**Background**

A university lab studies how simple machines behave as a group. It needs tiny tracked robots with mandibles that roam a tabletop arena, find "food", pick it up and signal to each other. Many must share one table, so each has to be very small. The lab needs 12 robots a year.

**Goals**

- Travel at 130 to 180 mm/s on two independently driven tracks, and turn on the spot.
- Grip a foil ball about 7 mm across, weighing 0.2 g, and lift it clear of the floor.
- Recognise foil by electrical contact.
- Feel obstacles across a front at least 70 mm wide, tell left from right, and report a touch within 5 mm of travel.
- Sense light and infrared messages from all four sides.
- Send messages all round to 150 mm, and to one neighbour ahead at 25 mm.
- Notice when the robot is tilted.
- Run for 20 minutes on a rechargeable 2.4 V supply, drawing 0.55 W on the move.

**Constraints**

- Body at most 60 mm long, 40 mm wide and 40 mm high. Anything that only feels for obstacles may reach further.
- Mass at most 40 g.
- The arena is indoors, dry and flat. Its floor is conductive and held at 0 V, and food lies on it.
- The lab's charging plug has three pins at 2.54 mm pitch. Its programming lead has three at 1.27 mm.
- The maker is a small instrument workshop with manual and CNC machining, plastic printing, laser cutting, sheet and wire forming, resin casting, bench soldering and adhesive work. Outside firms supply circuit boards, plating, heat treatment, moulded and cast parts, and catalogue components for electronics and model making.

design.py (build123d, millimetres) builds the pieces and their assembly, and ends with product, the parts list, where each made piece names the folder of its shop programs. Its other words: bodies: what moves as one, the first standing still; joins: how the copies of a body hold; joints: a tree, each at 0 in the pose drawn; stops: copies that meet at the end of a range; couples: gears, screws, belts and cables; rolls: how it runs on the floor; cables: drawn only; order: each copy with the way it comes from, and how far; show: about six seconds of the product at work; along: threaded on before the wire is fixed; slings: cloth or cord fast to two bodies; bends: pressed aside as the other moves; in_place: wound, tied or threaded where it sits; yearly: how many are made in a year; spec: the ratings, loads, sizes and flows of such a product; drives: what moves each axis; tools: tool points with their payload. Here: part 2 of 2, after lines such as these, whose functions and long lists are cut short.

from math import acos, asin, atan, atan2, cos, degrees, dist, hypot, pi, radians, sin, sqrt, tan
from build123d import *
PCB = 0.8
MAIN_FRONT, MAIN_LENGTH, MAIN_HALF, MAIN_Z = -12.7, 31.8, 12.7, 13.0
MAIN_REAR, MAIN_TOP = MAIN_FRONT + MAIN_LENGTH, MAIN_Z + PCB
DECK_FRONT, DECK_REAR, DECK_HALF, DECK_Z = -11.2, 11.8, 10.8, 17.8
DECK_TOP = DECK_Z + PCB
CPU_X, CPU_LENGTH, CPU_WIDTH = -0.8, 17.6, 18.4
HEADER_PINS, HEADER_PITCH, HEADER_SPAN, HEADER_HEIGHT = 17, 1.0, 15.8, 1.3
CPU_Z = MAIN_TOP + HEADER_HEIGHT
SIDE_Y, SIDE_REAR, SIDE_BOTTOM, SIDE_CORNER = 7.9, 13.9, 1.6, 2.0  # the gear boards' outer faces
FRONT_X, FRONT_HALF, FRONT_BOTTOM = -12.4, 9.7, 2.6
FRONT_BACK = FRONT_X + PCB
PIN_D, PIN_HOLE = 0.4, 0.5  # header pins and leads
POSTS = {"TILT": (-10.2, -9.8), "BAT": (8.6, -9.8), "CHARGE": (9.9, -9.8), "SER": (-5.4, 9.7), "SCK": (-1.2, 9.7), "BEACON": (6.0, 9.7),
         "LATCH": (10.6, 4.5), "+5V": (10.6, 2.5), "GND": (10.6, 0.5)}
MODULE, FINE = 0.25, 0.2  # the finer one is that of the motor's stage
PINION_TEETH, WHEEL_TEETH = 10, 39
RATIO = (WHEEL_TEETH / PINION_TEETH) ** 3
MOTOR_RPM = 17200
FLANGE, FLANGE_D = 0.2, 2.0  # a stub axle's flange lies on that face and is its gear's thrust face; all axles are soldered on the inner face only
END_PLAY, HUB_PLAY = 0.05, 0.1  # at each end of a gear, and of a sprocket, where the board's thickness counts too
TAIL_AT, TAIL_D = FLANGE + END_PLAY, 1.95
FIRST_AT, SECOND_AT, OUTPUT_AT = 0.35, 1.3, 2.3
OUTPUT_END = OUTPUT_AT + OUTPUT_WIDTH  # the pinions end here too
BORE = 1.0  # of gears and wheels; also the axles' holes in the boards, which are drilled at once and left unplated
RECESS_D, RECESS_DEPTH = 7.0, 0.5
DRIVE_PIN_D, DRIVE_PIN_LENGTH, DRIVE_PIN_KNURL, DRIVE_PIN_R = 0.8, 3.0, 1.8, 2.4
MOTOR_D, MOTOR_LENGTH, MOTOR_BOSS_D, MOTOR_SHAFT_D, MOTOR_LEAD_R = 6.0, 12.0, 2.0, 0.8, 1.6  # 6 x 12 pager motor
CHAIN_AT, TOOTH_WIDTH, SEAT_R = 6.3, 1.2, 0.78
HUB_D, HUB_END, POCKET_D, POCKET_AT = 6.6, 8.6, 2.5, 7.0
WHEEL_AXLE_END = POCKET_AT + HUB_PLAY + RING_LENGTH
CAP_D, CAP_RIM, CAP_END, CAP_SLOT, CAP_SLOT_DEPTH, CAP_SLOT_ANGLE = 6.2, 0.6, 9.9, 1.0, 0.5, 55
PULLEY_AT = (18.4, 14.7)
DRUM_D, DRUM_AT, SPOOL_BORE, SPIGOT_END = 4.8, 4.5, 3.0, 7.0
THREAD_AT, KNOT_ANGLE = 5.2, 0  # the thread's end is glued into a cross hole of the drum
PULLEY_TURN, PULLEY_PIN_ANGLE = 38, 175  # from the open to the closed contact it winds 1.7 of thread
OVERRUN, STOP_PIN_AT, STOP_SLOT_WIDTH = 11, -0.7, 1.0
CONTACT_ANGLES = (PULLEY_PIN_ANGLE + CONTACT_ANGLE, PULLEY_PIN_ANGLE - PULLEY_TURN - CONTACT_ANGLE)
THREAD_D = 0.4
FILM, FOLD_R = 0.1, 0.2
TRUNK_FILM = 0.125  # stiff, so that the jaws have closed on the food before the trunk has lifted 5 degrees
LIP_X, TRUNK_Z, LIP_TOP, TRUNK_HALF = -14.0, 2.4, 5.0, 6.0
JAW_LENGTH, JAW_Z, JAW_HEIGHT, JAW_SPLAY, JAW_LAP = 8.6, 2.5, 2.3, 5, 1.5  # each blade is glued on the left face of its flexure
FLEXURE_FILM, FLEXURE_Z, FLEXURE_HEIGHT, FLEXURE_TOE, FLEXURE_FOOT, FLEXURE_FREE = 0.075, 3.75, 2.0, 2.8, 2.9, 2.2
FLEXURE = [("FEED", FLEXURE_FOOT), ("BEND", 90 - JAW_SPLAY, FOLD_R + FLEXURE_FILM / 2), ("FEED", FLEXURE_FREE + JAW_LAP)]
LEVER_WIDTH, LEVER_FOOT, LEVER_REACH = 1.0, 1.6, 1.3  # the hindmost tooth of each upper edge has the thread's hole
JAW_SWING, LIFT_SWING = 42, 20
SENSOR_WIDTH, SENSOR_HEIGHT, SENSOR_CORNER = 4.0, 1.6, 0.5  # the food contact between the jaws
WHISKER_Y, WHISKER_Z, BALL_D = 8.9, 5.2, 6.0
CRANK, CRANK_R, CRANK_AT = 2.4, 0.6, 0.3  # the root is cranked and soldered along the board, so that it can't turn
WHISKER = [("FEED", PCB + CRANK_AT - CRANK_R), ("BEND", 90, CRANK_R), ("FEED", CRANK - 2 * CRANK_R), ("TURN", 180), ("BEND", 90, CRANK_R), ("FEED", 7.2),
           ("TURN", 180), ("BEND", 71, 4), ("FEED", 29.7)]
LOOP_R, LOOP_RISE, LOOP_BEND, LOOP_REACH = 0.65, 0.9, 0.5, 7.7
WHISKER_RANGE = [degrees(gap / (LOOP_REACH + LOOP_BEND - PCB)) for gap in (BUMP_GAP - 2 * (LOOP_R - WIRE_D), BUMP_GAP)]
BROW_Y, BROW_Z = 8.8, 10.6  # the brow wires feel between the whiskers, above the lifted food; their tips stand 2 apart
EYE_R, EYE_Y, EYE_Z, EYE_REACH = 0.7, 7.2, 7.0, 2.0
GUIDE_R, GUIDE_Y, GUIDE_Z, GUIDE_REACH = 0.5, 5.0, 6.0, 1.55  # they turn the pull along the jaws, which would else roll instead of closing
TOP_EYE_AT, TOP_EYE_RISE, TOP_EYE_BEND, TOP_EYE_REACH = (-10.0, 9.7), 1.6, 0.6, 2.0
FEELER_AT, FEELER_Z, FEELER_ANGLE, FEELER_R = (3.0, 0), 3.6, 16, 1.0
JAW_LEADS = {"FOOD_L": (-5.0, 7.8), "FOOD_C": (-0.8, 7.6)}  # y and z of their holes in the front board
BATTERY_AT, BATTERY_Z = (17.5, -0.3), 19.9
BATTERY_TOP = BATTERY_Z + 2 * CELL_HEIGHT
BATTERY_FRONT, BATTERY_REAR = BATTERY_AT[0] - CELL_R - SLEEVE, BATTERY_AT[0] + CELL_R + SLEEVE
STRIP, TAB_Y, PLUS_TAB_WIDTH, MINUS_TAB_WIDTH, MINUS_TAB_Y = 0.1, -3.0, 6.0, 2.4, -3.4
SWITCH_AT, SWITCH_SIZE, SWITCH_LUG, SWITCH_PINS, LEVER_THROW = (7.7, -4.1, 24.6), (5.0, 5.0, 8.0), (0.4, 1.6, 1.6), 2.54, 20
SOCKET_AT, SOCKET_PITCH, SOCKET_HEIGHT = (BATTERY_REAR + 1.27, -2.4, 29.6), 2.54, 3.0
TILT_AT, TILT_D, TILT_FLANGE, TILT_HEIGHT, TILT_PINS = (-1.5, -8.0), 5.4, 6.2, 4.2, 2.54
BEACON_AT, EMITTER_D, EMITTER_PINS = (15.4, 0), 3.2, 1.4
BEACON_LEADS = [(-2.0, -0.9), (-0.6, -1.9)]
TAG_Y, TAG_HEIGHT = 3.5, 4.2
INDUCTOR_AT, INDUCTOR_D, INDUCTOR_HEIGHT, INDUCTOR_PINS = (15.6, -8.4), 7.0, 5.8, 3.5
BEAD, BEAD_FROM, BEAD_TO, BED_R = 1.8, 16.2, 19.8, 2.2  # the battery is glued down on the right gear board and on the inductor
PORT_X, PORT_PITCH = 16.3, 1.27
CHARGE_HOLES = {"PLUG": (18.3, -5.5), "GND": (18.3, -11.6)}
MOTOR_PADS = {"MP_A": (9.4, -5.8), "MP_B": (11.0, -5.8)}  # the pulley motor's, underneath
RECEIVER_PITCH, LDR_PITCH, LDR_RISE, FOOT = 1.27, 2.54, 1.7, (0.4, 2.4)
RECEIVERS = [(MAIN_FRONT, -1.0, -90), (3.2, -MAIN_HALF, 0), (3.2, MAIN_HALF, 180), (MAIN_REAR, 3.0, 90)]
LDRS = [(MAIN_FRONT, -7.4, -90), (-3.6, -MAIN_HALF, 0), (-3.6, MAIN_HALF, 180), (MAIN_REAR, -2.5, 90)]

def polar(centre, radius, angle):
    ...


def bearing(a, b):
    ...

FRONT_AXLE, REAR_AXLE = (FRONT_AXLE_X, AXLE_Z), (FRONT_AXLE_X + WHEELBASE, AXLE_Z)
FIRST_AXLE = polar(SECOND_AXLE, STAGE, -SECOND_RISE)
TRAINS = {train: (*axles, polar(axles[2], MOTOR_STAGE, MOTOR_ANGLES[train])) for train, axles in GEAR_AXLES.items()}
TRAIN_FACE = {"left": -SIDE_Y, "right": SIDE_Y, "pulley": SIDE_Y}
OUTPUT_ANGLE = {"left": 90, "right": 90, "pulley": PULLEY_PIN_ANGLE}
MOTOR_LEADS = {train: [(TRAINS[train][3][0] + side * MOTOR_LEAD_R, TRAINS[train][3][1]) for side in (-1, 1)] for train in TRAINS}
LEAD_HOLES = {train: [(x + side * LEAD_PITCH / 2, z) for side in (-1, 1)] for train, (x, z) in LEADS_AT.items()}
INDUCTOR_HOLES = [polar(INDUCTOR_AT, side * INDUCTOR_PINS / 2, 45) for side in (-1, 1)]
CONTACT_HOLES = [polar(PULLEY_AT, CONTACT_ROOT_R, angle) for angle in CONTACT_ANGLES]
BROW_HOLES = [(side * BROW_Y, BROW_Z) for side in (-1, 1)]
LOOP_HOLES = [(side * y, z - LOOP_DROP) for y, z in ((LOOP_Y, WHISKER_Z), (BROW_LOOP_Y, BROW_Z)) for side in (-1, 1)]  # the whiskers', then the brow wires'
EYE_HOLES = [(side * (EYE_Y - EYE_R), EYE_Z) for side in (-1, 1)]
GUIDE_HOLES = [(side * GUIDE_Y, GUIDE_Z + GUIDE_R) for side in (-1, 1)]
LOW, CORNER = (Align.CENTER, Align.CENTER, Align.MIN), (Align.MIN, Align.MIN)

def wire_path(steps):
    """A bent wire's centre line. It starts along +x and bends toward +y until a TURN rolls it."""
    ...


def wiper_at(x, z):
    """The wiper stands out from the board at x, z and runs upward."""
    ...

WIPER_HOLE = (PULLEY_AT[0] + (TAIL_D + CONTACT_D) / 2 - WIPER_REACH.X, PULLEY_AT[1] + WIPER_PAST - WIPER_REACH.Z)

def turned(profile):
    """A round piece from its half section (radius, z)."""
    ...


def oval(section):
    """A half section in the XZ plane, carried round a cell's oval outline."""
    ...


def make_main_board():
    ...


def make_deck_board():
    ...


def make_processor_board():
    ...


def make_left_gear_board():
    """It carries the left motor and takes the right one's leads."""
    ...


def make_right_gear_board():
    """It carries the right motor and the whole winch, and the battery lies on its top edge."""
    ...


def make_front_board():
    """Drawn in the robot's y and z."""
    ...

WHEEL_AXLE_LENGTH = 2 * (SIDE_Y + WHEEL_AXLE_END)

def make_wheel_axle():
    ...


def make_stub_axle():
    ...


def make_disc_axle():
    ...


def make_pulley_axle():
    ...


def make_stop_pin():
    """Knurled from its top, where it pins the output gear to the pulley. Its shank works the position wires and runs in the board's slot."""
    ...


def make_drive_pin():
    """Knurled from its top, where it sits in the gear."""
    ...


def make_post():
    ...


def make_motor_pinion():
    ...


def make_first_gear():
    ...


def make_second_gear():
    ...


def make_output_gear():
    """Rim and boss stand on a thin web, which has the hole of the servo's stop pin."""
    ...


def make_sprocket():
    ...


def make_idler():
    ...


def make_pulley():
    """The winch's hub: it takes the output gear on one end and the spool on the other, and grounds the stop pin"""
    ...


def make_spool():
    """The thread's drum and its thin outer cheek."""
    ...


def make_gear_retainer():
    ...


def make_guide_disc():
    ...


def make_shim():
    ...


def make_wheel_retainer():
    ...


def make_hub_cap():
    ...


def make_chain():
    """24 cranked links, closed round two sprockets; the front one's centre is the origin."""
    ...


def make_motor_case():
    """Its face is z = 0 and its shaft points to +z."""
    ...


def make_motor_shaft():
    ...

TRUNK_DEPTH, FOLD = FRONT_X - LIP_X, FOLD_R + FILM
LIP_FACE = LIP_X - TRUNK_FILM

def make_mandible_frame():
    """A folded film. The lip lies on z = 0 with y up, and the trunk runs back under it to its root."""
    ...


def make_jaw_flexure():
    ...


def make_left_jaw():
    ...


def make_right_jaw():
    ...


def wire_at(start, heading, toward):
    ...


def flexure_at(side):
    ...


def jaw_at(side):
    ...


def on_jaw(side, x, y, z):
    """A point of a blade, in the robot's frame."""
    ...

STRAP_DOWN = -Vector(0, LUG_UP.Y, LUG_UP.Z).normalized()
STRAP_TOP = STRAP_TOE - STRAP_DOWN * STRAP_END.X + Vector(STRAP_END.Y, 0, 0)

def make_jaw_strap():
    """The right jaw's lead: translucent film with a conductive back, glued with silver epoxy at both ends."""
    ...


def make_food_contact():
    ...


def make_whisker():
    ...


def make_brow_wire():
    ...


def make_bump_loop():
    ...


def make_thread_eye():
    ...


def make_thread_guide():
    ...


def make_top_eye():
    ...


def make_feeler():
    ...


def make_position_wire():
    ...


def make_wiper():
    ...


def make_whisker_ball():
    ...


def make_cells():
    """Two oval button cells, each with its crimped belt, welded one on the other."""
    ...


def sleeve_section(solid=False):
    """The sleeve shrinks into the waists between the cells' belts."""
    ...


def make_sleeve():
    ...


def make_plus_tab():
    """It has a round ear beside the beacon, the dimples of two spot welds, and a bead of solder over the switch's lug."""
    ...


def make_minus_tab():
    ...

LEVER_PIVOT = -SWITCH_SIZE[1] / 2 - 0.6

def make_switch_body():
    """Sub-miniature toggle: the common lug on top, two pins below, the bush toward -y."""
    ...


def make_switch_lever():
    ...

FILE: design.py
def make_socket_body():
    """Three turned-pin contacts at 2.54 pitch; z = 0 is its top."""
    with BuildPart() as body:
        with BuildSketch():
            with GridLocations(0, SOCKET_PITCH, 1, 3):
                Rectangle(SOCKET_PITCH, SOCKET_PITCH)
                Rectangle(SOCKET_PITCH * 1.2, SOCKET_PITCH * 1.2, rotation=45, mode=Mode.INTERSECT)
        extrude(amount=-SOCKET_HEIGHT)
        with GridLocations(0, SOCKET_PITCH, 1, 3):
            Cylinder(0.9, 2 * SOCKET_HEIGHT, mode=Mode.SUBTRACT)
    return body.part


def make_socket_contact():
    return turned([(0, -2.4), (0.3, -2.4), (0.3, -0.3), (0.65, 0.1), (0.9, 0.1), (0.9, -SOCKET_HEIGHT), (0.25, -SOCKET_HEIGHT - 0.3), (0.25, -SOCKET_HEIGHT - 1), (0, -SOCKET_HEIGHT - 1)])


def make_serial_port():
    """It butts against the main board's edge at y = 0, with its tails under the board."""
    with BuildPart() as port:
        with Locations((0, 0, -PCB - 0.3)):
            Box(5.4, 2.6, 2.7, align=(Align.CENTER, Align.MAX, Align.MIN))
            with GridLocations(PORT_PITCH, 0, 3, 1):
                Box(PIN_D, 1.8, 0.3, align=(Align.CENTER, Align.MIN, Align.MIN))
        with Locations(Plane((0, -2.6, 0.25), (1, 0, 0), (0, 1, 0))):
            with GridLocations(PORT_PITCH, 0, 3, 1):
                Cylinder(0.3, 2, align=LOW, mode=Mode.SUBTRACT)
    return port.part


def make_header():
    with BuildPart() as header:
        Box(HEADER_PITCH, HEADER_PINS * HEADER_PITCH, HEADER_HEIGHT, align=LOW)
        with Locations((0, 0, -PCB)):
            with GridLocations(0, HEADER_PITCH, 1, HEADER_PINS):
                Cylinder(PIN_D / 2, HEADER_HEIGHT + 2 * PCB, align=LOW)
    return header.part


def lead_section(start, height):
    """A lead that leaves its part at y = start, drops onto the board and lies along its pad."""
    knee, toe = FOOT
    with BuildSketch(Plane.YZ) as lead:
        Polygon((start, height - 0.15), (knee, height - 0.15), (knee, 0), (toe, 0), (toe, 0.3), (knee + 0.3, 0.3), (knee + 0.3, height + 0.15), (start, height + 0.15), align=None)
    return lead.sketch


def make_receiver():
    """Faces -y. The main board's edge is y = 0, and its face z = 0."""
    lead = extrude(lead_section(0, 1.0), PIN_D / 2, both=True)
    with BuildPart() as receiver:
        with Locations((0, 1.4, 0.3)):
            Box(5.6, 1.8, 5.0, align=(Align.CENTER, Align.MAX, Align.MIN))
        chamfer(receiver.edges().group_by(Axis.Y)[0], 0.3)
        with BuildSketch(Plane.XY.offset(2.8)):
            with BuildLine():
                RadiusArc((0, -1.5), (2.1, -0.4), -2.6)
                Polyline((2.1, -0.4), (0, -0.4), (0, -1.5))
            make_face()
        revolve(axis=Axis((0, 0, 2.8), (0, 1, 0)))
        with GridLocations(RECEIVER_PITCH, 0, 3, 1):
            add(lead)
    return receiver.part


def make_photoresistor():
    """Faces -y, like the receiver."""
    lead = extrude(lead_section(-0.5, LDR_RISE), PIN_D / 2, both=True)
    with BuildPart() as cell:
        with BuildSketch(Plane((0, -0.15, LDR_RISE), (1, 0, 0), (0, -1, 0))):
            Circle(2.45)
            Rectangle(5, 4.2, mode=Mode.INTERSECT)
        extrude(amount=1.2)
        fillet(cell.edges().group_by(Axis.Y)[0], 0.25)
        with Locations(*[(side * 1.6, -1.2, LDR_RISE) for side in (-1, 1)]):
            Sphere(0.4)
        with GridLocations(LDR_PITCH, 0, 2, 1):
            add(lead)
    return cell.part


def make_tag_emitter():
    """A 3 mm lamp in a white collar. Faces -y, like the receiver."""
    lead = extrude(lead_section(-0.5, TAG_HEIGHT), PIN_D / 2, both=True)
    with BuildPart() as emitter:
        with Locations(Plane((0, -0.3, TAG_HEIGHT), (1, 0, 0), (0, -1, 0))):
            Cylinder(EMITTER_D / 2, 2.9, align=LOW)
            with Locations((0, 0, 2.4)):
                Cylinder(EMITTER_D / 2 - 0.2, 1, align=LOW, mode=Mode.SUBTRACT)
                Sphere(EMITTER_D / 2 - 0.3)
        with GridLocations(EMITTER_PINS, 0, 2, 1):
            add(lead)
    return emitter.part


BEACON_FOOT, BEACON_REACH = 0.7, 2.9


def make_beacon():
    """A 3 mm lamp, upright, with its leads bent forward."""
    with BuildPart() as lamp:
        Cylinder(EMITTER_D / 2, 4.5, align=LOW)
        fillet(lamp.edges().sort_by(Axis.Z)[-1], EMITTER_D / 2 - 0.1)
        with Locations(*[(0, side * EMITTER_PINS / 2, BEACON_FOOT) for side in (-1, 1)]):
            Box(BEACON_REACH, PIN_D, PIN_D, align=(Align.MAX, Align.CENTER, Align.CENTER))
    return lamp.part


def make_tilt_switch():
    with BuildPart() as can:
        Cylinder(TILT_D / 2, TILT_HEIGHT, align=LOW)
        fillet(can.edges().sort_by(Axis.Z)[-1], 2.2)
        Cylinder(TILT_FLANGE / 2, 0.6, align=LOW)
        fillet(can.edges().filter_by(GeomType.CIRCLE).group_by(SortBy.RADIUS)[-1].sort_by(Axis.Z)[-1], 0.25)
        with Locations(*[(side * TILT_PINS / 2, 0, -PCB) for side in (-1, 1)]):
            Cylinder(PIN_D / 2, PCB, align=LOW)
    return can.part


def make_inductor():
    with BuildPart() as drum:
        Cylinder(INDUCTOR_D / 2, INDUCTOR_HEIGHT, align=LOW)
        chamfer(drum.edges().sort_by(Axis.Z)[-1], 0.4)
        with Locations(*[(x - INDUCTOR_AT[0], y - INDUCTOR_AT[1], -PCB) for x, y in INDUCTOR_HOLES]):
            Cylinder(PIN_D / 2, PCB, align=LOW)
    return drum.part


def mound(radius, height):
    with BuildPart() as drop:
        with BuildSketch(Plane.XZ):
            with BuildLine():
                Polyline((0, height), (0, 0), (radius, 0))
                TangentArc((0, height), (radius, 0), tangent=(1, 0))
            make_face()
        revolve(axis=Axis.Z)
    return drop.part


def make_deck_glue():
    """Hot glue round the switch's foot, in a small drop ahead of it, and up the corner between switch and battery. Drawn in the robot's frame."""
    drop, small_drop, switch, tab, pack = mound(5.2, 3.6), mound(2.6, 1.6), make_switch_body(), make_minus_tab(), oval(sleeve_section(True))
    with BuildPart() as glue:
        for part, place in ((drop, (7.4, -4.3)), (small_drop, (2.4, -3.0))):
            with Locations((*place, DECK_TOP)):
                add(part)
        with Locations((DECK_REAR, 0, DECK_TOP)):
            Box(10, 30, 10, align=(Align.MIN, Align.CENTER, Align.MIN), mode=Mode.SUBTRACT)
        with Locations((BATTERY_FRONT + 0.2, -6.8, DECK_TOP)):
            Cylinder(1.2, 10.0, align=LOW)
        fillet(glue.edges().sort_by(Axis.Z)[-1], 1.0)
        for part, place in ((switch, SWITCH_AT), (tab, MINUS_TAB_AT), (pack, (*BATTERY_AT, BATTERY_Z))):
            with Locations(place):
                add(part, mode=Mode.SUBTRACT)
    return glue.part


def make_battery_glue():
    """A bead in the corner under the cells, along the right gear board. Drawn in the robot's frame."""
    face = SIDE_Y - PCB
    with BuildPart() as glue:
        with BuildSketch(Plane.YZ.offset(BEAD_FROM)):
            Polygon((face, BATTERY_Z), (face - BEAD, BATTERY_Z), (face, BATTERY_Z - BEAD), align=None)
        extrude(amount=BEAD_TO - BEAD_FROM)
    return glue.part


def make_inductor_glue():
    with BuildPart() as glue:
        Cylinder(BED_R, BATTERY_Z - MAIN_TOP - INDUCTOR_HEIGHT, align=LOW)
    return glue.part


def make_beacon_glue():
    """Hot glue round the beacon's foot."""
    drop, lamp = mound(2.8, 1.6), make_beacon()
    with BuildPart() as glue:
        with Locations((0, -2.4, 0)):
            add(drop)
        add(lamp, mode=Mode.SUBTRACT)
    return glue.part


MINUS_TAB_AT = (DECK_REAR - 0.2, MINUS_TAB_Y, BATTERY_Z - STRIP)


# ---------------------------------------------------------------- places
def on_axle(train, centre, height=0.0, angle=0.0):
    """A round piece on an axle of a train: its z points outward, and its x stands at the angle, seen from the left."""
    face = TRAIN_FACE[train]
    out = face / abs(face)
    return Location(Plane((centre[0], face + out * height, centre[1]), (cos(radians(angle)), 0, sin(radians(angle))), (0, out, 0)))


def meshed(wheel, pinion, angle):
    """The angle at which a pinion meshes with a wheel that stands at the given one."""
    line = bearing(wheel, pinion)
    return line + 180 + ((line - angle) * WHEEL_TEETH / 360 + 0.5) * 360 / PINION_TEETH


def gear_angle(train, k):
    """How the gear on a train's axle k stands, counted from the output."""
    return meshed(*TRAINS[train][k - 1:k + 1], gear_angle(train, k - 1)) if k else OUTPUT_ANGLE[train]


def upright(y):
    return Location(Plane((0, y, 0), (1, 0, 0), (0, -1, 0)))


def on_edge(x, y, turn):
    return Location((x, y, MAIN_TOP), (0, 0, turn))


def whisker_at(side):
    return wire_at((FRONT_BACK, side * (WHISKER_Y - CRANK), WHISKER_Z), (-1, 0, 0), (0, side, 0))


def ball_at(side):
    path = wire_path(WHISKER)
    return whisker_at(side) * Location(Plane(path @ 1, z_dir=-(path % 1)))


def radial(angle):
    return (cos(radians(angle)), 0, sin(radians(angle)))


SIDES, TRACKS = (-1, 1), ("left", "right")
if __name__ == "__main__":
    sprocket, output_gear, chain = make_sprocket(), make_output_gear(), make_chain()
    first_gear, second_gear, motor_pinion = make_first_gear(), make_second_gear(), make_motor_pinion()
    motor_case, motor_shaft, drive_pin, post = make_motor_case(), make_motor_shaft(), make_drive_pin(), make_post()
    gear_retainer, wheel_retainer, hub_cap = make_gear_retainer(), make_wheel_retainer(), make_hub_cap()
    receiver, photoresistor = make_receiver(), make_photoresistor()
    track_pin, stub_axle = Location((0, 0, OUTPUT_AT + RECESS_DEPTH + DRIVE_PIN_LENGTH), (180, 0, 0)), make_stub_axle()
    lip = Location(Plane((LIP_X, 0, 0), (0, -1, 0), (-1, 0, 0)))
    assembly = Compound(children=[
        Location((0, 0, MAIN_Z)) * make_main_board(),  # Main board-1
        Location((0, 0, DECK_Z)) * make_deck_board(),  # Deck board-1
        Location((0, 0, CPU_Z)) * make_processor_board(),  # Processor board-1
        upright(PCB - SIDE_Y) * make_left_gear_board(),  # Left gear board-1
        upright(SIDE_Y) * make_right_gear_board(),  # Right gear board-1
        Location(Plane.YZ.offset(FRONT_X)) * make_front_board(),  # Front board-1
        *[Location((CPU_X + side * HEADER_SPAN / 2, 0, MAIN_TOP)) * make_header() for side in SIDES],  # Header
        *[Location((x, y, MAIN_Z)) * post for x, y in POSTS.values()],  # Post
        *[on_axle("right", centre, WHEEL_AXLE_END - WHEEL_AXLE_LENGTH) * make_wheel_axle() for centre in (FRONT_AXLE, REAR_AXLE)],  # Wheel axle
        *[on_axle(t, c[1]) * stub_axle for t, c in TRAINS.items()],  # Stub axle
        *[on_axle(t, FIRST_AXLE) * make_disc_axle() for t in TRACKS],  # Disc axle
        on_axle("pulley", PULLEY_AT) * make_pulley_axle(),  # Pulley axle-1
        *[on_axle(t, c[3], -PCB) * motor_case for t, c in TRAINS.items()],  # Motor
        *[on_axle(t, c[3], -PCB) * motor_shaft for t, c in TRAINS.items()],  # Motor shaft
        *[on_axle(t, c[3], TAIL_AT, gear_angle(t, 3)) * motor_pinion for t, c in TRAINS.items()],  # Motor pinion
        on_axle("pulley", REAR_AXLE) * make_shim(),  # Shim-1
        *[on_axle(t, c[2], 0, gear_angle(t, 2)) * first_gear for t, c in TRAINS.items()],  # First gear
        *[on_axle(t, c[1], 0, gear_angle(t, 1)) * second_gear for t, c in TRAINS.items()],  # Second gear
        *[on_axle(t, c[0], OUTPUT_AT, gear_angle(t, 0)) * output_gear for t, c in TRAINS.items()],  # Output gear
        *[on_axle(t, c[1], OUTPUT_END + END_PLAY) * gear_retainer for t, c in TRAINS.items()],  # Gear retainer
        *[on_axle(t, FIRST_AXLE, OUTPUT_END + END_PLAY) * make_guide_disc() for t in TRACKS],  # Guide disc
        *[on_axle(t, polar(FRONT_AXLE, DRIVE_PIN_R, OUTPUT_ANGLE[t])) * track_pin * drive_pin for t in TRACKS],  # Drive pin
        on_axle("pulley", polar(PULLEY_AT, DRIVE_PIN_R, PULLEY_PIN_ANGLE), STOP_PIN_AT) * make_stop_pin(),  # Stop pin-1
        *[on_axle(t, centre, 0, OUTPUT_ANGLE[t]) * sprocket for t, centre in (("left", FRONT_AXLE), ("right", FRONT_AXLE), ("left", REAR_AXLE))],  # Sprocket
        on_axle("right", REAR_AXLE, 0, OUTPUT_ANGLE["right"]) * make_idler(),  # Idler-1
        *[on_axle(t, FRONT_AXLE, 0, CAP_SLOT_ANGLE) * hub_cap for t in TRACKS],  # Hub cap
        *[on_axle(t, REAR_AXLE, POCKET_AT + HUB_PLAY) * wheel_retainer for t in TRACKS],  # Wheel retainer
        *[upright(side * (SIDE_Y + CHAIN_AT)) * Location(FRONT_AXLE) * chain for side in SIDES],  # Chain
        on_axle("pulley", PULLEY_AT, 0, PULLEY_PIN_ANGLE) * make_pulley(),  # Pulley-1
        on_axle("pulley", PULLEY_AT, 0, KNOT_ANGLE) * make_spool(),  # Spool-1
        on_axle("pulley", PULLEY_AT, SPIGOT_END + END_PLAY) * wheel_retainer,  # Wheel retainer-3
        *[wire_at((x, SIDE_Y - PCB, z), (0, 1, 0), radial(a + 180)) * make_position_wire() for (x, z), a in zip(CONTACT_HOLES, CONTACT_ANGLES)],  # Position wire
        wiper_at(*WIPER_HOLE) * make_wiper(),  # Wiper-1
        lip * make_mandible_frame(),  # Mandible frame-1
        *[flexure_at(side) * make_jaw_flexure() for side in SIDES],  # Jaw flexure
        lip * Location((0, LIP_TOP - SENSOR_HEIGHT / 2, TRUNK_FILM)) * make_food_contact(),  # Food contact-1
        jaw_at(-1) * make_left_jaw(),  # Left jaw-1
        jaw_at(1) * make_right_jaw(),  # Right jaw-1
        wire_at(STRAP_TOP, STRAP_DOWN, (-1, 0, 0)) * make_jaw_strap(),  # Jaw strap-1
        *[whisker_at(side) * make_whisker() for side in SIDES],  # Whisker
        *[ball_at(side) * make_whisker_ball() for side in SIDES],  # Whisker ball
        *[wire_at((FRONT_BACK, y, z), (-1, 0, 0), (0, -LOOP_R, LOOP_RISE + LOOP_BEND)) * make_bump_loop() for y, z in LOOP_HOLES],  # Bump loop
        *[wire_at((FRONT_BACK, y, z), (-1, 0, 0), (0, -y, 0)) * make_brow_wire() for y, z in BROW_HOLES],  # Brow wire
        *[wire_at((FRONT_BACK, y, z), (-1, 0, 0), (0, y, 0)) * make_thread_eye() for y, z in EYE_HOLES],  # Thread eye
        *[wire_at((FRONT_BACK, y, z), (-1, 0, 0), (0, 0, -1)) * make_thread_guide() for y, z in GUIDE_HOLES],  # Thread guide
        wire_at((*TOP_EYE_AT, DECK_Z), (0, 0, 1), (-1, 0, 0)) * make_top_eye(),  # Top eye-1
        wire_at((*FEELER_AT, MAIN_TOP), (0, 0, -1), (1, 0, 0)) * make_feeler(),  # Feeler-1
        *[on_edge(*place) * receiver for place in RECEIVERS],  # Receiver
        *[on_edge(*place) * photoresistor for place in LDRS],  # Photoresistor
        on_edge(MAIN_FRONT, TAG_Y, -90) * make_tag_emitter(),  # Tag emitter-1
        on_edge(PORT_X, -MAIN_HALF, 0) * make_serial_port(),  # Serial port-1
        Location((*INDUCTOR_AT, MAIN_TOP)) * make_inductor(),  # Inductor-1
        Location((*TILT_AT, DECK_TOP)) * make_tilt_switch(),  # Tilt switch-1
        Location(SWITCH_AT) * make_switch_body(),  # Switch-1
        Location(SWITCH_AT) * Location((0, LEVER_PIVOT, 0), (90 - LEVER_THROW / 2, 0, 0)) * make_switch_lever(),  # Switch lever-1
        Location((*BATTERY_AT, BATTERY_Z)) * make_cells(),  # Cells-1
        Location((*BATTERY_AT, BATTERY_Z)) * make_sleeve(),  # Sleeve-1
        Location((BATTERY_FRONT, TAB_Y, BATTERY_TOP)) * make_plus_tab(),  # Plus tab-1
        Location(MINUS_TAB_AT) * make_minus_tab(),  # Minus tab-1
        Location(SOCKET_AT) * make_socket_body(),  # Socket-1
        *[Location(SOCKET_AT) * Location((0, k * SOCKET_PITCH, 0)) * make_socket_contact() for k in (-1, 0, 1)],  # Socket contact
        Location((*BEACON_AT, BATTERY_TOP + STRIP)) * make_beacon(),  # Beacon-1
        Location((*BEACON_AT, BATTERY_TOP + STRIP)) * make_beacon_glue(),  # Beacon glue-1
        Location() * make_deck_glue(),  # Deck glue-1
        Location() * make_battery_glue(),  # Battery glue-1
        Location((*INDUCTOR_AT, MAIN_TOP + INDUCTOR_HEIGHT)) * make_inductor_glue(),  # Inductor glue-1
    ])


def made(name, material, finish, **more):
    return {name: {"folder": name.lower().replace(" ", "_"), "material": material, "finish": finish, **more}}


def bought(name, what, material, finish, grams, **more):
    return {name: {"bought": what, "material": material, "finish": finish, "grams": grams, **more}}


def copies(name, *numbers):
    return [f"{name}-{n}" for n in numbers]


def hinge(name, at, axis, on="frame", **more):
    return {"name": name, "type": "hinge", "on": on, "moves": name, "at": list(at), "axis": list(axis), **more}


def axle_point(train, centre, height):
    return list(on_axle(train, centre, height).position)


def put(what, way, travel=12):
    return {"put": what, "from": list(way), "travel": travel}


BOARD, AMBER, BRIGHT, STEEL = "#8a7552 plastic", "#8a5018 plastic", "stainless steel", "alloy steel 42CrMo4"
MOTOR = f"pager motor 6 x 12, brushed, 2.4 V 0.25 W, {MOTOR_RPM} rpm, 0.3 mN m stall"
PACK = "NiCd battery pack 2.4 V 110 mAh: two oval button cells with tabs in a shrink sleeve"

SWITCH, SOCKET = "sub-miniature toggle switch, changeover, silver contacts, 28 V 2 A", "turned-pin socket strip, 3 way, 2.54 pitch, 1 A"
SPARE = "spare gear of a micro servo"
# Each train's output joint, and the copies in which the trains differ: carrier and pin
OUTPUTS = {"left": ("left track", "Sprocket-1", "Drive pin-1"), "right": ("right track", "Sprocket-2", "Drive pin-2"), "pulley": ("pulley", "Pulley-1", "Stop pin-1")}
IDLERS = {"left": "Sprocket-3", "right": "Idler-1"}
NUMBER = {"left": 1, "right": 2, "pulley": 3}
OUTWARD = {"left": (0, -1, 0), "right": (0, 1, 0), "pulley": (0, 1, 0)}
TRAIN_BOARD = {"left": "Left gear board-1", "right": "Right gear board-1", "pulley": "Right gear board-1"}
UP, DOWN, AHEAD, BEHIND, LEFT, RIGHT = (0, 0, 1), (0, 0, -1), (-1, 0, 0), (1, 0, 0), (0, -1, 0), (0, 1, 0)
FORWARD = LEFT  # wheels that turn about this axis roll the robot ahead
JAW_PIVOT, TRUNK_PIVOT = (flexure_at(1) * wire_path(FLEXURE[:2] + [("FEED", FLEXURE_FREE / 2)])) @ 1, ((FRONT_X + LIP_X) / 2, 0, TRUNK_Z + TRUNK_FILM / 2)
PULLEY_RANGE = [-OVERRUN, PULLEY_TURN + OVERRUN]
JAW_RANGE, LIFT_RANGE = ([swing * end / PULLEY_RANGE[1] for end in PULLEY_RANGE] for swing in (JAW_SWING, LIFT_SWING))

bodies, joints, couples, joins, gear_steps = {"frame": ["Main board-1"]}, [], [], [], []
for train, (output_at, second_at, first_at, motor_at) in TRAINS.items():
    n, (output, carrier, pin), out = NUMBER[train], OUTPUTS[train], OUTWARD[train]
    axis, board = RIGHT if train == "pulley" else FORWARD, TRAIN_BOARD[train]
    first, second, rotor = (f"{train} {part}" for part in ("first gear", "second gear", "rotor"))
    bodies |= {output: [carrier, f"Output gear-{n}", pin], second: [f"Second gear-{n}"], first: [f"First gear-{n}"], rotor: [f"Motor shaft-{n}", f"Motor pinion-{n}"]}
    joints += [hinge(output, axle_point(train, output_at, OUTPUT_END), axis, **({"range": PULLEY_RANGE} if train == "pulley" else {})),
               hinge(second, axle_point(train, second_at, SECOND_AT), axis), hinge(first, axle_point(train, first_at, SECOND_AT), axis),
               hinge(rotor, axle_point(train, motor_at, -PCB), axis)]
    couples += [{"follows": second, "drive": output, "ratio": -WHEEL_TEETH / PINION_TEETH, "between": [f"Second gear-{n}", f"Output gear-{n}"]},
                {"follows": first, "drive": second, "ratio": -WHEEL_TEETH / PINION_TEETH, "between": [f"First gear-{n}", f"Second gear-{n}"]},
                {"follows": rotor, "drive": first, "ratio": -WHEEL_TEETH / PINION_TEETH, "between": [f"Motor pinion-{n}", f"First gear-{n}"]}]
    joins += [[f"Motor-{n}", board, "glue"], [f"Motor pinion-{n}", f"Motor shaft-{n}", "press"], [f"Output gear-{n}", carrier, "press"], [pin, f"Output gear-{n}", "press"],
              [pin, carrier, "press"], [f"Gear retainer-{n}", f"Stub axle-{n}", "press"], [f"Stub axle-{n}", board, "solder"]]
    inward = tuple(-v for v in out)
    gear_steps += [put([f"First gear-{n}"], out), put([f"Second gear-{n}"], out), put([f"Gear retainer-{n}"] + [f"Guide disc-{n}"] * (train in TRACKS), out),
                   {"group": output, "steps": [{"put": [carrier]}, put([f"Output gear-{n}"], inward, 8), put([pin], inward, 10)]}, put([f"@{output}"], out)]
bodies["pulley"].append("Spool-1")
for side, train in zip(SIDES, TRACKS):
    n, jaw = NUMBER[train], f"{train.capitalize()} jaw-1"
    bodies |= {f"{train} idler": [IDLERS[train]], f"{train} whisker": [f"Whisker-{n}", f"Whisker ball-{n}"], f"{train} brow": [f"Brow wire-{n}"], f"{train} jaw": [jaw, f"Jaw flexure-{n}"]}
    joints += [hinge(f"{train} idler", axle_point(train, REAR_AXLE, OUTPUT_END), FORWARD),
               hinge(f"{train} brow", (FRONT_X, side * BROW_Y, BROW_Z), (0, 0, side), range=WHISKER_RANGE, flexes=f"Brow wire-{n}"),
               hinge(f"{train} whisker", (FRONT_X, side * WHISKER_Y, WHISKER_Z), (0, 0, -side), range=WHISKER_RANGE, flexes=f"Whisker-{n}")]  # as far as its loop; a harder push bends both further
    couples += [{"follows": f"{train} idler", "drive": f"{train} track", "between": [IDLERS[train], f"Sprocket-{n}"], "belt": f"Chain-{n}"},
                {"follows": f"{train} jaw", "drive": "pulley", "ratio": JAW_SWING / PULLEY_RANGE[1], "cable": True}]
    joins += [[f"Hub cap-{n}", "Wheel axle-1", "press"], [f"Wheel retainer-{n}", "Wheel axle-2", "press"], [jaw, f"Jaw flexure-{n}", "glue"], [f"Jaw flexure-{n}", "Mandible frame-1", "glue"],
              [f"Whisker ball-{n}", f"Whisker-{n}", "glue"], ["Front board-1", TRAIN_BOARD[train], "solder"], [TRAIN_BOARD[train], "Main board-1", "solder"],
              *[[axle, TRAIN_BOARD[train], "solder"] for axle in copies("Wheel axle", 1, 2)],
              *[[f"{wire}-{n}", "Front board-1", "solder"] for wire in ("Whisker", "Brow wire", "Bump loop", "Thread eye", "Thread guide")],
              [f"Bump loop-{n + 2}", "Front board-1", "solder"],
              [f"Disc axle-{n}", TRAIN_BOARD[train], "solder"], [f"Guide disc-{n}", f"Disc axle-{n}", "press"], [f"Position wire-{n}", "Right gear board-1", "solder"],
              *[[f"Header-{n}", board, "solder"] for board in ("Main board-1", "Processor board-1")]]
bodies |= {"trunk": ["Mandible frame-1", "Food contact-1"], "power switch": ["Switch lever-1"]}
joints += [hinge("trunk", TRUNK_PIVOT, RIGHT, range=LIFT_RANGE, flexes="Mandible frame-1"),
           *[hinge(f"{train} jaw", (JAW_PIVOT.X, side * JAW_PIVOT.Y, FLEXURE_Z), (0, 0, side), on="trunk", range=JAW_RANGE, flexes=f"Jaw flexure-{NUMBER[train]}") for side, train in zip(SIDES, TRACKS)],
           hinge("power switch", Vector(SWITCH_AT) + Vector(0, LEVER_PIVOT, 0), BEHIND, range=[0, LEVER_THROW], holds_by=["Switch lever-1", "Switch-1"])]
couples += [{"follows": "trunk", "drive": "pulley", "ratio": LIFT_SWING / PULLEY_RANGE[1], "cable": True}]
ALL_POSTS = copies("Post", *range(1, len(POSTS) + 1))
joins += [*[[post_copy, board, "solder"] for post_copy in ALL_POSTS for board in ("Main board-1", "Deck board-1")],
          *[[part, "Main board-1", "solder"] for part in copies("Receiver", 1, 2, 3, 4) + copies("Photoresistor", 1, 2, 3, 4) + ["Tag emitter-1", "Serial port-1", "Inductor-1", "Front board-1"]],
          *[[part, "Deck board-1", "solder"] for part in ("Tilt switch-1", "Switch-1", "Top eye-1", "Minus tab-1")],
          *[["Deck glue-1", part, "glue"] for part in ("Deck board-1", "Switch-1", "Sleeve-1")],
          *[[glue, part, "glue"] for glue, seat in (("Battery glue-1", "Right gear board-1"), ("Inductor glue-1", "Inductor-1")) for part in (seat, "Cells-1")],
          ["Pulley axle-1", "Right gear board-1", "solder"], ["Wiper-1", "Right gear board-1", "solder"], ["Wheel retainer-3", "Pulley axle-1", "press"], ["Feeler-1", "Main board-1", "solder"],
          ["Spool-1", "Pulley-1", "glue"], ["Jaw strap-1", "Front board-1", "glue"], ["Jaw strap-1", "Right jaw-1", "glue"],
          ["Mandible frame-1", "Front board-1", "glue"], ["Food contact-1", "Mandible frame-1", "glue"], ["Plus tab-1", "Switch-1", "solder"],
          *[[contact, "Socket-1", "press"] for contact in copies("Socket contact", 1, 2, 3)], ["Socket-1", "Sleeve-1", "glue"], ["Beacon glue-1", "Plus tab-1", "glue"], ["Beacon glue-1", "Beacon-1", "glue"]]


def cable(d, finish, *points):
    """points: (body, place) or (body, place, direction); a missing direction is that from the point before to the one after."""
    places = [Vector(p[1]) for p in points]
    ways = [Vector(p[2]) if len(p) > 2 else (places[k] - places[max(k - 1, 0)]) + (places[min(k + 1, len(points) - 1)] - places[k]) for k, p in enumerate(points)]
    return {"d": d, "finish": finish, "through": [[p[0], list(place), list(way.normalized())] for p, place, way in zip(points, places, ways)]}


def lead(d, finish, *points):
    return cable(d, finish, *[("frame", *p) if len(p) == 2 else ("frame", p) for p in points])


def thread(side, train):
    """From the drum over the right receiver, through the top eye, one lower eye and its guide to the lever of a jaw. It is one thread as far as the knot"""
    drum_y, wound = SIDE_Y + THREAD_AT, (DRUM_D + THREAD_D) / 2
    anchor, eye = polar(PULLEY_AT, wound, KNOT_ANGLE), Vector(FRONT_BACK - EYE_REACH, side * EYE_Y, EYE_Z)
    lever, drop = on_jaw(side, LEVER_WIDTH / 2, JAW_HEIGHT + FOLD, LEVER_REACH), (eye - TOP_EYE_CENTRE).normalized()
    top, guide = Vector(PULLEY_AT[0], drum_y, PULLEY_AT[1] + wound), Vector(FRONT_BACK - GUIDE_REACH, side * GUIDE_Y, GUIDE_Z)
    return cable(THREAD_D, "black cotton", ("pulley", (anchor[0], drum_y, anchor[1]), UP), ("frame", top, (-1, 0, 0.1)), *[("frame", place) for place in (*OVER_RECEIVER, KNOT)],
                 ("frame", TOP_EYE_CENTRE, (-0.3, -0.3, -1)), ("frame", TOP_EYE_CENTRE + drop * 3, drop), ("frame", eye - drop * 2.5, drop), ("frame", eye, (0, -0.3 * side, -1)),
                 ("frame", guide, (-0.3, -side, 0)), ("trunk", guide + Vector(-2.0, -0.2 * side, -0.4), AHEAD), (f"{train} jaw", lever, (-1, 0, -0.3)))


def motor_tail(train, k):
    x, z = MOTOR_LEADS[train][k]
    return (x, TRAIN_FACE[train] - OUTWARD[train][1] * (PCB + MOTOR_LENGTH), z)


TOP_EYE_CENTRE = Vector(TOP_EYE_AT[0] - TOP_EYE_BEND - TOP_EYE_REACH, TOP_EYE_AT[1] + EYE_R, DECK_Z + TOP_EYE_RISE + TOP_EYE_BEND)
KNOT, LEAD_COLOURS, TAIL_Z = (-8.2, 10.8, 20.9), ("red plastic", "blue plastic"), SOCKET_AT[2] - SOCKET_HEIGHT - 1
OVER_RECEIVER, BEACON_LEAD_Z = [(6.0, 12.7, 19.35), (0.4, 12.4, 19.5)], BATTERY_TOP + STRIP + BEACON_FOOT
front_hole = lambda net: (FRONT_X, *JAW_LEADS[net])
# Rails. BAT: 2.4 V from the two cells through the 2 A toggle switch, 0.23 A running and 1.2 A with three motors stalled; the switch cuts the drives and all else.
#   +5V: step-up converter and inductor on the main board, 0.07 A. CHARGE: top socket or whiskers, each through a diode and 220 ohms, to the cells while the switch is off, 11 mA.
#   GND: minus tab through a resettable fuse on the deck, which holds 0.75 A and trips on a short; the feeler joins it to the floor.
# Track motors: one H-bridge of four MOSFETs each (0.6 A, against 0.35 A at stall) on the main board, through the far gear board's tabs and two leads. Pulley motor: a third H-bridge, which the software must pulse at 28%, and two leads to the main board.
# Receivers, tag emitter and serial port are soldered to the main board; tilt switch, lamps and beacon leads to the deck, which nine posts join to it.
# Both emitters hang on timer outputs of the processor, which give the 38 kHz carrier: the beacon 20 mA, the tag 0.18 mA. Each receiver has a supply filter on the main board.
# Whiskers, bump loops and the three food contacts reach the processor through the front board, the two position wires through the right gear board.
# Each brow wire and its loop share the lines of the whisker and loop on their side.
# The wiper grounds the pulley; when its pin touches a position wire, a gate brakes the pulley motor in that direction without the program.
# The left jaw's lead is fine-stranded silicone wire and the right one's the film strap, both far softer than a flexure.
cables = [
    *[thread(side, train) for side, train in zip(SIDES, TRACKS)],
    lead(THREAD_D, "black cotton", KNOT, (-9.4, 14.2, 22.2), (-11.4, 17.6, 23.0)),  # the knot's loose end
    lead(3 * THREAD_D, "black cotton", *[(KNOT[0] + side * 0.6, *KNOT[1:]) for side in SIDES]),  # the knot
    cable(0.7, "white plastic", ("left jaw", on_jaw(-1, 0.35, JAW_HEIGHT + FOLD, 0.6), (-0.4, 0.2, 1)), ("frame", (-18.5, -4.9, 10.6), (0.1, 0.2, 1)), ("frame", (-17.0, -3.3, 12.7), (1, 0.9, 0.2)),
          ("frame", (-14.5, -1.9, 11.2), (0.6, 0, -1)), ("frame", front_hole("FOOD_L"), (1, -1, -0.1))),  # its end passes under the thread's left branch
    cable(0.3, "black plastic", ("trunk", (LIP_FACE - FILM, JAW_LEADS["FOOD_C"][0], LIP_TOP), (-0.3, 0, 1)), ("frame", (-14.3, JAW_LEADS["FOOD_C"][0], 6.4), (0.2, 0, 1)),
          ("frame", front_hole("FOOD_C"), BEHIND)),
    lead(1.2, "black plastic", ((*BEACON_LEADS[0], DECK_TOP), (0.4, 0.2, 1)), (2.9, 0.5, 26.4), (7.0, 0.7, 30.2), ((BEACON_AT[0] - BEACON_REACH, EMITTER_PINS / 2, BEACON_LEAD_Z), BEHIND)),
    lead(1.2, "black plastic", ((*BEACON_LEADS[1], DECK_TOP), (0.4, 0.2, 1)), (3.9, -0.8, 25.9), (7.4, -0.7, 29.9), ((BEACON_AT[0] - BEACON_REACH, -EMITTER_PINS / 2, BEACON_LEAD_Z), BEHIND)),
    lead(0.8, "red plastic", ((SOCKET_AT[0], SOCKET_AT[1] - SOCKET_PITCH, TAIL_Z), (0.1, -0.7, -1)), (26.5, -9.5, 23.4), ((28.0, -13.0, 21.4), (0.2, 0, -1)), ((26.8, -9.0, 18.6), (-0.4, 1, -0.2)),
         (23.6, -6.2, 16.4), ((20.2, -5.6, 15.0), AHEAD), ((*CHARGE_HOLES["PLUG"], MAIN_TOP), (-0.4, 0, -1))),
    lead(0.7, "black plastic", ((SOCKET_AT[0], SOCKET_AT[1], TAIL_Z), DOWN), (25.4, -6.0, 20.4), (24.0, -10.6, 16.6), ((20.2, -11.6, 15.2), AHEAD), ((*CHARGE_HOLES["GND"], MAIN_TOP), (-0.4, 0, -1))),
    *[lead(0.4, LEAD_COLOURS[k], (motor_tail(train, k), (0, -side, 0)), ((LEAD_HOLES[train][k][0], -side * (SIDE_Y - PCB), LEAD_HOLES[train][k][1]), (0, -side, 0)))
      for side, train in zip(SIDES, TRACKS) for k in (0, 1)],
    *[lead(0.4, LEAD_COLOURS[k], (motor_tail("pulley", k), LEFT), ((*MOTOR_PADS[net], MAIN_Z - 0.2), (0.3, 0.3, 1))) for k, net in enumerate(MOTOR_PADS)],
]

product = {
    "name": "Ant: tracked swarm microrobot with mandibles",
    "yearly": 12,
    "pieces": {
        **made("Main board", "FR4", BOARD), **made("Deck board", "FR4", BOARD), **made("Processor board", "FR4", BOARD),
        **made("Left gear board", "FR4", BOARD), **made("Right gear board", "FR4", BOARD), **made("Front board", "FR4", BOARD),
        **made("Post", "nickel silver", BRIGHT), **made("Drive pin", "nickel silver", BRIGHT), **made("Stop pin", STEEL, "nickel"),
        **made("Wheel axle", STEEL, "nickel"), **made("Stub axle", STEEL, "nickel"), **made("Disc axle", STEEL, "nickel"), **made("Pulley axle", STEEL, "nickel"),
        **made("Sprocket", "acetal (POM)", "black plastic"), **made("Idler", "acetal (POM)", "black plastic"), **made("Guide disc", "PA6", "white plastic"),
        **made("Pulley", "brass C360", "brass"), **made("Spool", "PC", "clear"),
        **made("Gear retainer", "PA6", "white plastic"), **made("Wheel retainer", "PA6", "#b4b0a8 plastic"), **made("Hub cap", "PA6", "white plastic"),
        **made("Mandible frame", "PET", AMBER, flexible=True), **made("Jaw flexure", "PET", AMBER, flexible=True),
        **made("Jaw strap", "PET", "clear", flexible=True),
        **made("Left jaw", "nickel silver", BRIGHT), **made("Right jaw", "nickel silver", BRIGHT), **made("Food contact", "nickel silver", BRIGHT),
        **made("Whisker", "spring steel", "blackened steel", flexible=True), **made("Brow wire", "spring steel", "blackened steel", flexible=True), **made("Feeler", "phosphor bronze", "bronze", flexible=True),
        **made("Position wire", "spring steel", "tin", flexible=True), **made("Wiper", "phosphor bronze", "bronze", flexible=True), **made("Bump loop", "phosphor bronze", "tin"),
        **made("Thread eye", "nickel silver", BRIGHT), **made("Thread guide", "nickel silver", BRIGHT), **made("Top eye", "nickel silver", BRIGHT),
        **bought("Motor", MOTOR, "steel", "zinc steel", 1.8), **bought("Motor shaft", MOTOR, "steel", "stainless steel", 0.023),
        **bought("Motor pinion", f"{SPARE}: motor pinion, {PINION_TEETH} teeth, module {FINE}", "brass", "brass", 0.022),
        **bought("First gear", f"{SPARE}: first cluster, {WHEEL_TEETH} teeth module {FINE} and {PINION_TEETH} teeth module {MODULE}", "acetal (POM)", "white plastic", 0.062),
        **bought("Second gear", f"{SPARE}: second cluster, {WHEEL_TEETH} and {PINION_TEETH} teeth, module {MODULE}", "PA6", "white plastic", 0.072),
        **bought("Output gear", f"{SPARE}: output wheel, {WHEEL_TEETH} teeth, module {MODULE}", "acetal (POM)", "white plastic", 0.082),
        **bought("Shim", f"shim washer {BORE:g} x {FLANGE_D:g} x {FLANGE}", "stainless steel", "stainless steel", 0.004),
        **bought("Chain", "miniature acetal snap-link chain, 3.117 pitch, 24 links", "acetal (POM)", "#23271a plastic", 0.5),
        **bought("Whisker ball", "half-drilled bead 6 mm", "acrylic", "black plastic", 0.13),
        **bought("Cells", PACK, "steel", "stainless steel", 12.0), **bought("Sleeve", PACK, "PVC", "white plastic", 0.3),
        **bought("Plus tab", PACK, "nickel", "stainless steel", 0.07), **bought("Minus tab", PACK, "nickel", "stainless steel", 0.012),
        **bought("Switch", SWITCH, "PA6", "black plastic", 0.45), **bought("Switch lever", SWITCH, "PA6", "grey plastic", 0.03),
        **bought("Socket", SOCKET, "PBT", "black plastic", 0.05), **bought("Socket contact", SOCKET, "brass", "brass", 0.05),
        **bought("Serial port", "socket strip, 3 way, 1.27 pitch", "PBT", "black plastic", 0.08),
        **bought("Header", f"pin header, {HEADER_PINS} way, 1.0 pitch", "PBT", "black plastic", 0.08),
        **bought("Receiver", "infrared receiver module IS1U60 type, 38 kHz 5 V, leads at 1.27", "epoxy", "black plastic", 0.2),
        **bought("Photoresistor", "photoresistor 4.9 x 4.2, 10 k", "ceramic", "#d99a68 plastic", 0.1),
        **bought("Tag emitter", "infrared LED 3 mm in a collar, 1.3 V 20 mA 0.026 W", "epoxy", "white plastic", 0.06),
        **bought("Beacon", "infrared LED 3 mm, 1.3 V 20 mA 0.026 W", "epoxy", "#d8d2c4 plastic", 0.06),
        **bought("Tilt switch", "rolling-ball tilt switch 5.4 mm, 12 V 20 mA", "steel", "stainless steel", 0.5),
        **bought("Inductor", "radial leaded inductor 47 uH 0.8 A, 7 x 5.8", "ferrite", "black plastic", 0.9),
        **bought("Deck glue", "hot-melt resin glue", "resin", "clear", 0.15), **bought("Beacon glue", "hot-melt resin glue, a drop", "resin", "clear", 0.02),
        **bought("Battery glue", "hot-melt resin glue, a bead", "resin", "clear", 0.01), **bought("Inductor glue", "hot-melt resin glue, a pad", "resin", "clear", 0.005),
    },
    "bodies": bodies,
    "joins": joins,
    "joints": joints,
    "stops": [{"joint": "pulley", "at": at, "between": ["Stop pin-1", "Right gear board-1"]} for at in PULLEY_RANGE]
             + [{"joint": f"{train} whisker", "at": at, "between": [f"Whisker-{NUMBER[train]}", f"Bump loop-{NUMBER[train]}"]} for train in TRACKS for at in WHISKER_RANGE]
             + [{"joint": f"{train} brow", "at": at, "between": [f"Brow wire-{NUMBER[train]}", f"Bump loop-{NUMBER[train] + 2}"]} for train in TRACKS for at in WHISKER_RANGE],
    "bends": [[wire, "Stop pin-1"] for wire in copies("Position wire", 1, 2)],
    "slings": [["Jaw strap-1", "frame", "right jaw"]],
    "couples": couples,
    "rolls": {"along": list(AHEAD), "wheels": [["left track", "Sprocket-1"], ["right track", "Sprocket-2"], ["left idler", "Sprocket-3"], ["right idler", "Idler-1"]], "driven_by": "left track"},
    "drives": [{"joint": OUTPUTS[train][0], "by": [f"Motor-{n}", f"Motor shaft-{n}"], "rated": 0.0035, "peak": 0.0124, "speed": round(6 * MOTOR_RPM / RATIO)} for train, n in NUMBER.items()],
    "tools": [{"on": "Left jaw-1", "at": [on_jaw(-1, JAW_LENGTH / 2, 0, 0).X, 0, JAW_Z + JAW_HEIGHT / 2], "payload_kg": 0.0002}],
    "cables": cables,
    "order": [
        {"put": ["Main board-1"]}, put(copies("Header", 1, 2), UP), put(["Processor board-1"], UP),
        {"group": "chassis", "steps": [  # each pinion is pressed on before the gear boards are joined, with its motor's tail on the anvil
            {"put": ["Left gear board-1"]}, put(["Stub axle-1", "Disc axle-1"], LEFT), put(["Motor-1", "Motor shaft-1"], RIGHT), put(["Motor pinion-1"], LEFT),
            put(copies("Wheel axle", 1, 2), RIGHT, 40),
            {"group": "right side", "steps": [{"put": ["Right gear board-1"]}, put(copies("Stub axle", 2, 3) + ["Disc axle-2"], RIGHT),
                                              put(["Motor-2", "Motor shaft-2"], LEFT), put(["Motor pinion-2"], RIGHT), put(["Motor-3", "Motor shaft-3"], LEFT), put(["Motor pinion-3"], RIGHT)]},
            put(["@right side"], RIGHT, 25)]},
        put(["@chassis"], DOWN), put(["Pulley axle-1", "Wiper-1"] + copies("Position wire", 1, 2), RIGHT),
        {"group": "face", "steps": [{"put": ["Front board-1"]}, put(copies("Thread eye", 1, 2) + copies("Thread guide", 1, 2), AHEAD), put(copies("Whisker", 1, 2) + copies("Brow wire", 1, 2), AHEAD),
                                    {"put": copies("Bump loop", 1, 2, 3, 4), "in_place": "threaded"}]},  # each over the tip of its whisker or brow wire
        {"put": ["@face"], "path": [[-1.5, 0, 0], [-12, 0, -3]]},
        put(copies("Receiver", 1, 2, 3, 4) + ["Inductor-1"], UP), put(copies("Photoresistor", 1, 2, 3, 4), UP), put(["Tag emitter-1"], UP), put(["Feeler-1"], DOWN), put(["Serial port-1"], LEFT),
        put(ALL_POSTS, UP),
        {"group": "deck", "steps": [{"put": ["Deck board-1"]}, put(["Tilt switch-1", "Top eye-1"], UP), put(["Switch-1", "Switch lever-1"], UP)]}, put(["@deck"], UP),
        put(["Cells-1", "Sleeve-1", "Plus tab-1", "Minus tab-1"], UP, 20),
        put(["Shim-1"], RIGHT), *gear_steps, put(["Sprocket-3"], LEFT), put(["Idler-1"], RIGHT),
        put(["Hub cap-1", "Wheel retainer-1"], LEFT), put(["Hub cap-2", "Wheel retainer-2", "Wheel retainer-3"], RIGHT),
        {"put": copies("Chain", 1, 2), "in_place": "wound"},  # laid round the sprockets and snapped shut at a link
        put(["Spool-1"], RIGHT),
        {"group": "mandibles", "steps": [{"put": ["Mandible frame-1"]}, put(["Food contact-1"] + copies("Jaw flexure", 1, 2), AHEAD),
                                         put(["Left jaw-1"], LEFT), put(["Right jaw-1"], jaw_at(1).x_axis.direction * -1)]},
        put(["@mandibles"], DOWN), put(["Jaw strap-1"], (-0.5, -0.8, 0.3), 6),
        *[put([f"Whisker ball-{n}"], ball_at(side).z_axis.direction * -1) for n, side in zip((1, 2), SIDES)],
        put(["Socket-1"] + copies("Socket contact", 1, 2, 3), BEHIND), put(["Beacon-1"], UP),
        {"put": ["Deck glue-1", "Battery glue-1", "Inductor glue-1", "Beacon glue-1"], "in_place": "poured"},
    ],
    "show": [{"move": {"left track": 360, "right track": 360}, "seconds": 1.8}, {"move": {"left whisker": WHISKER_RANGE[1], "right whisker": WHISKER_RANGE[1]}, "seconds": 0.3},
             {"move": {"pulley": PULLEY_RANGE[1], "left whisker": 0, "right whisker": 0}, "seconds": 1.2},
             {"move": {"left track": 0, "right track": 0}, "seconds": 1.8}, {"move": {"pulley": 0}, "seconds": 1}],
    "spec": {"grams": 33.5, "volts": 2.4, "watts": 0.55, "run_hours": 0.33},
}
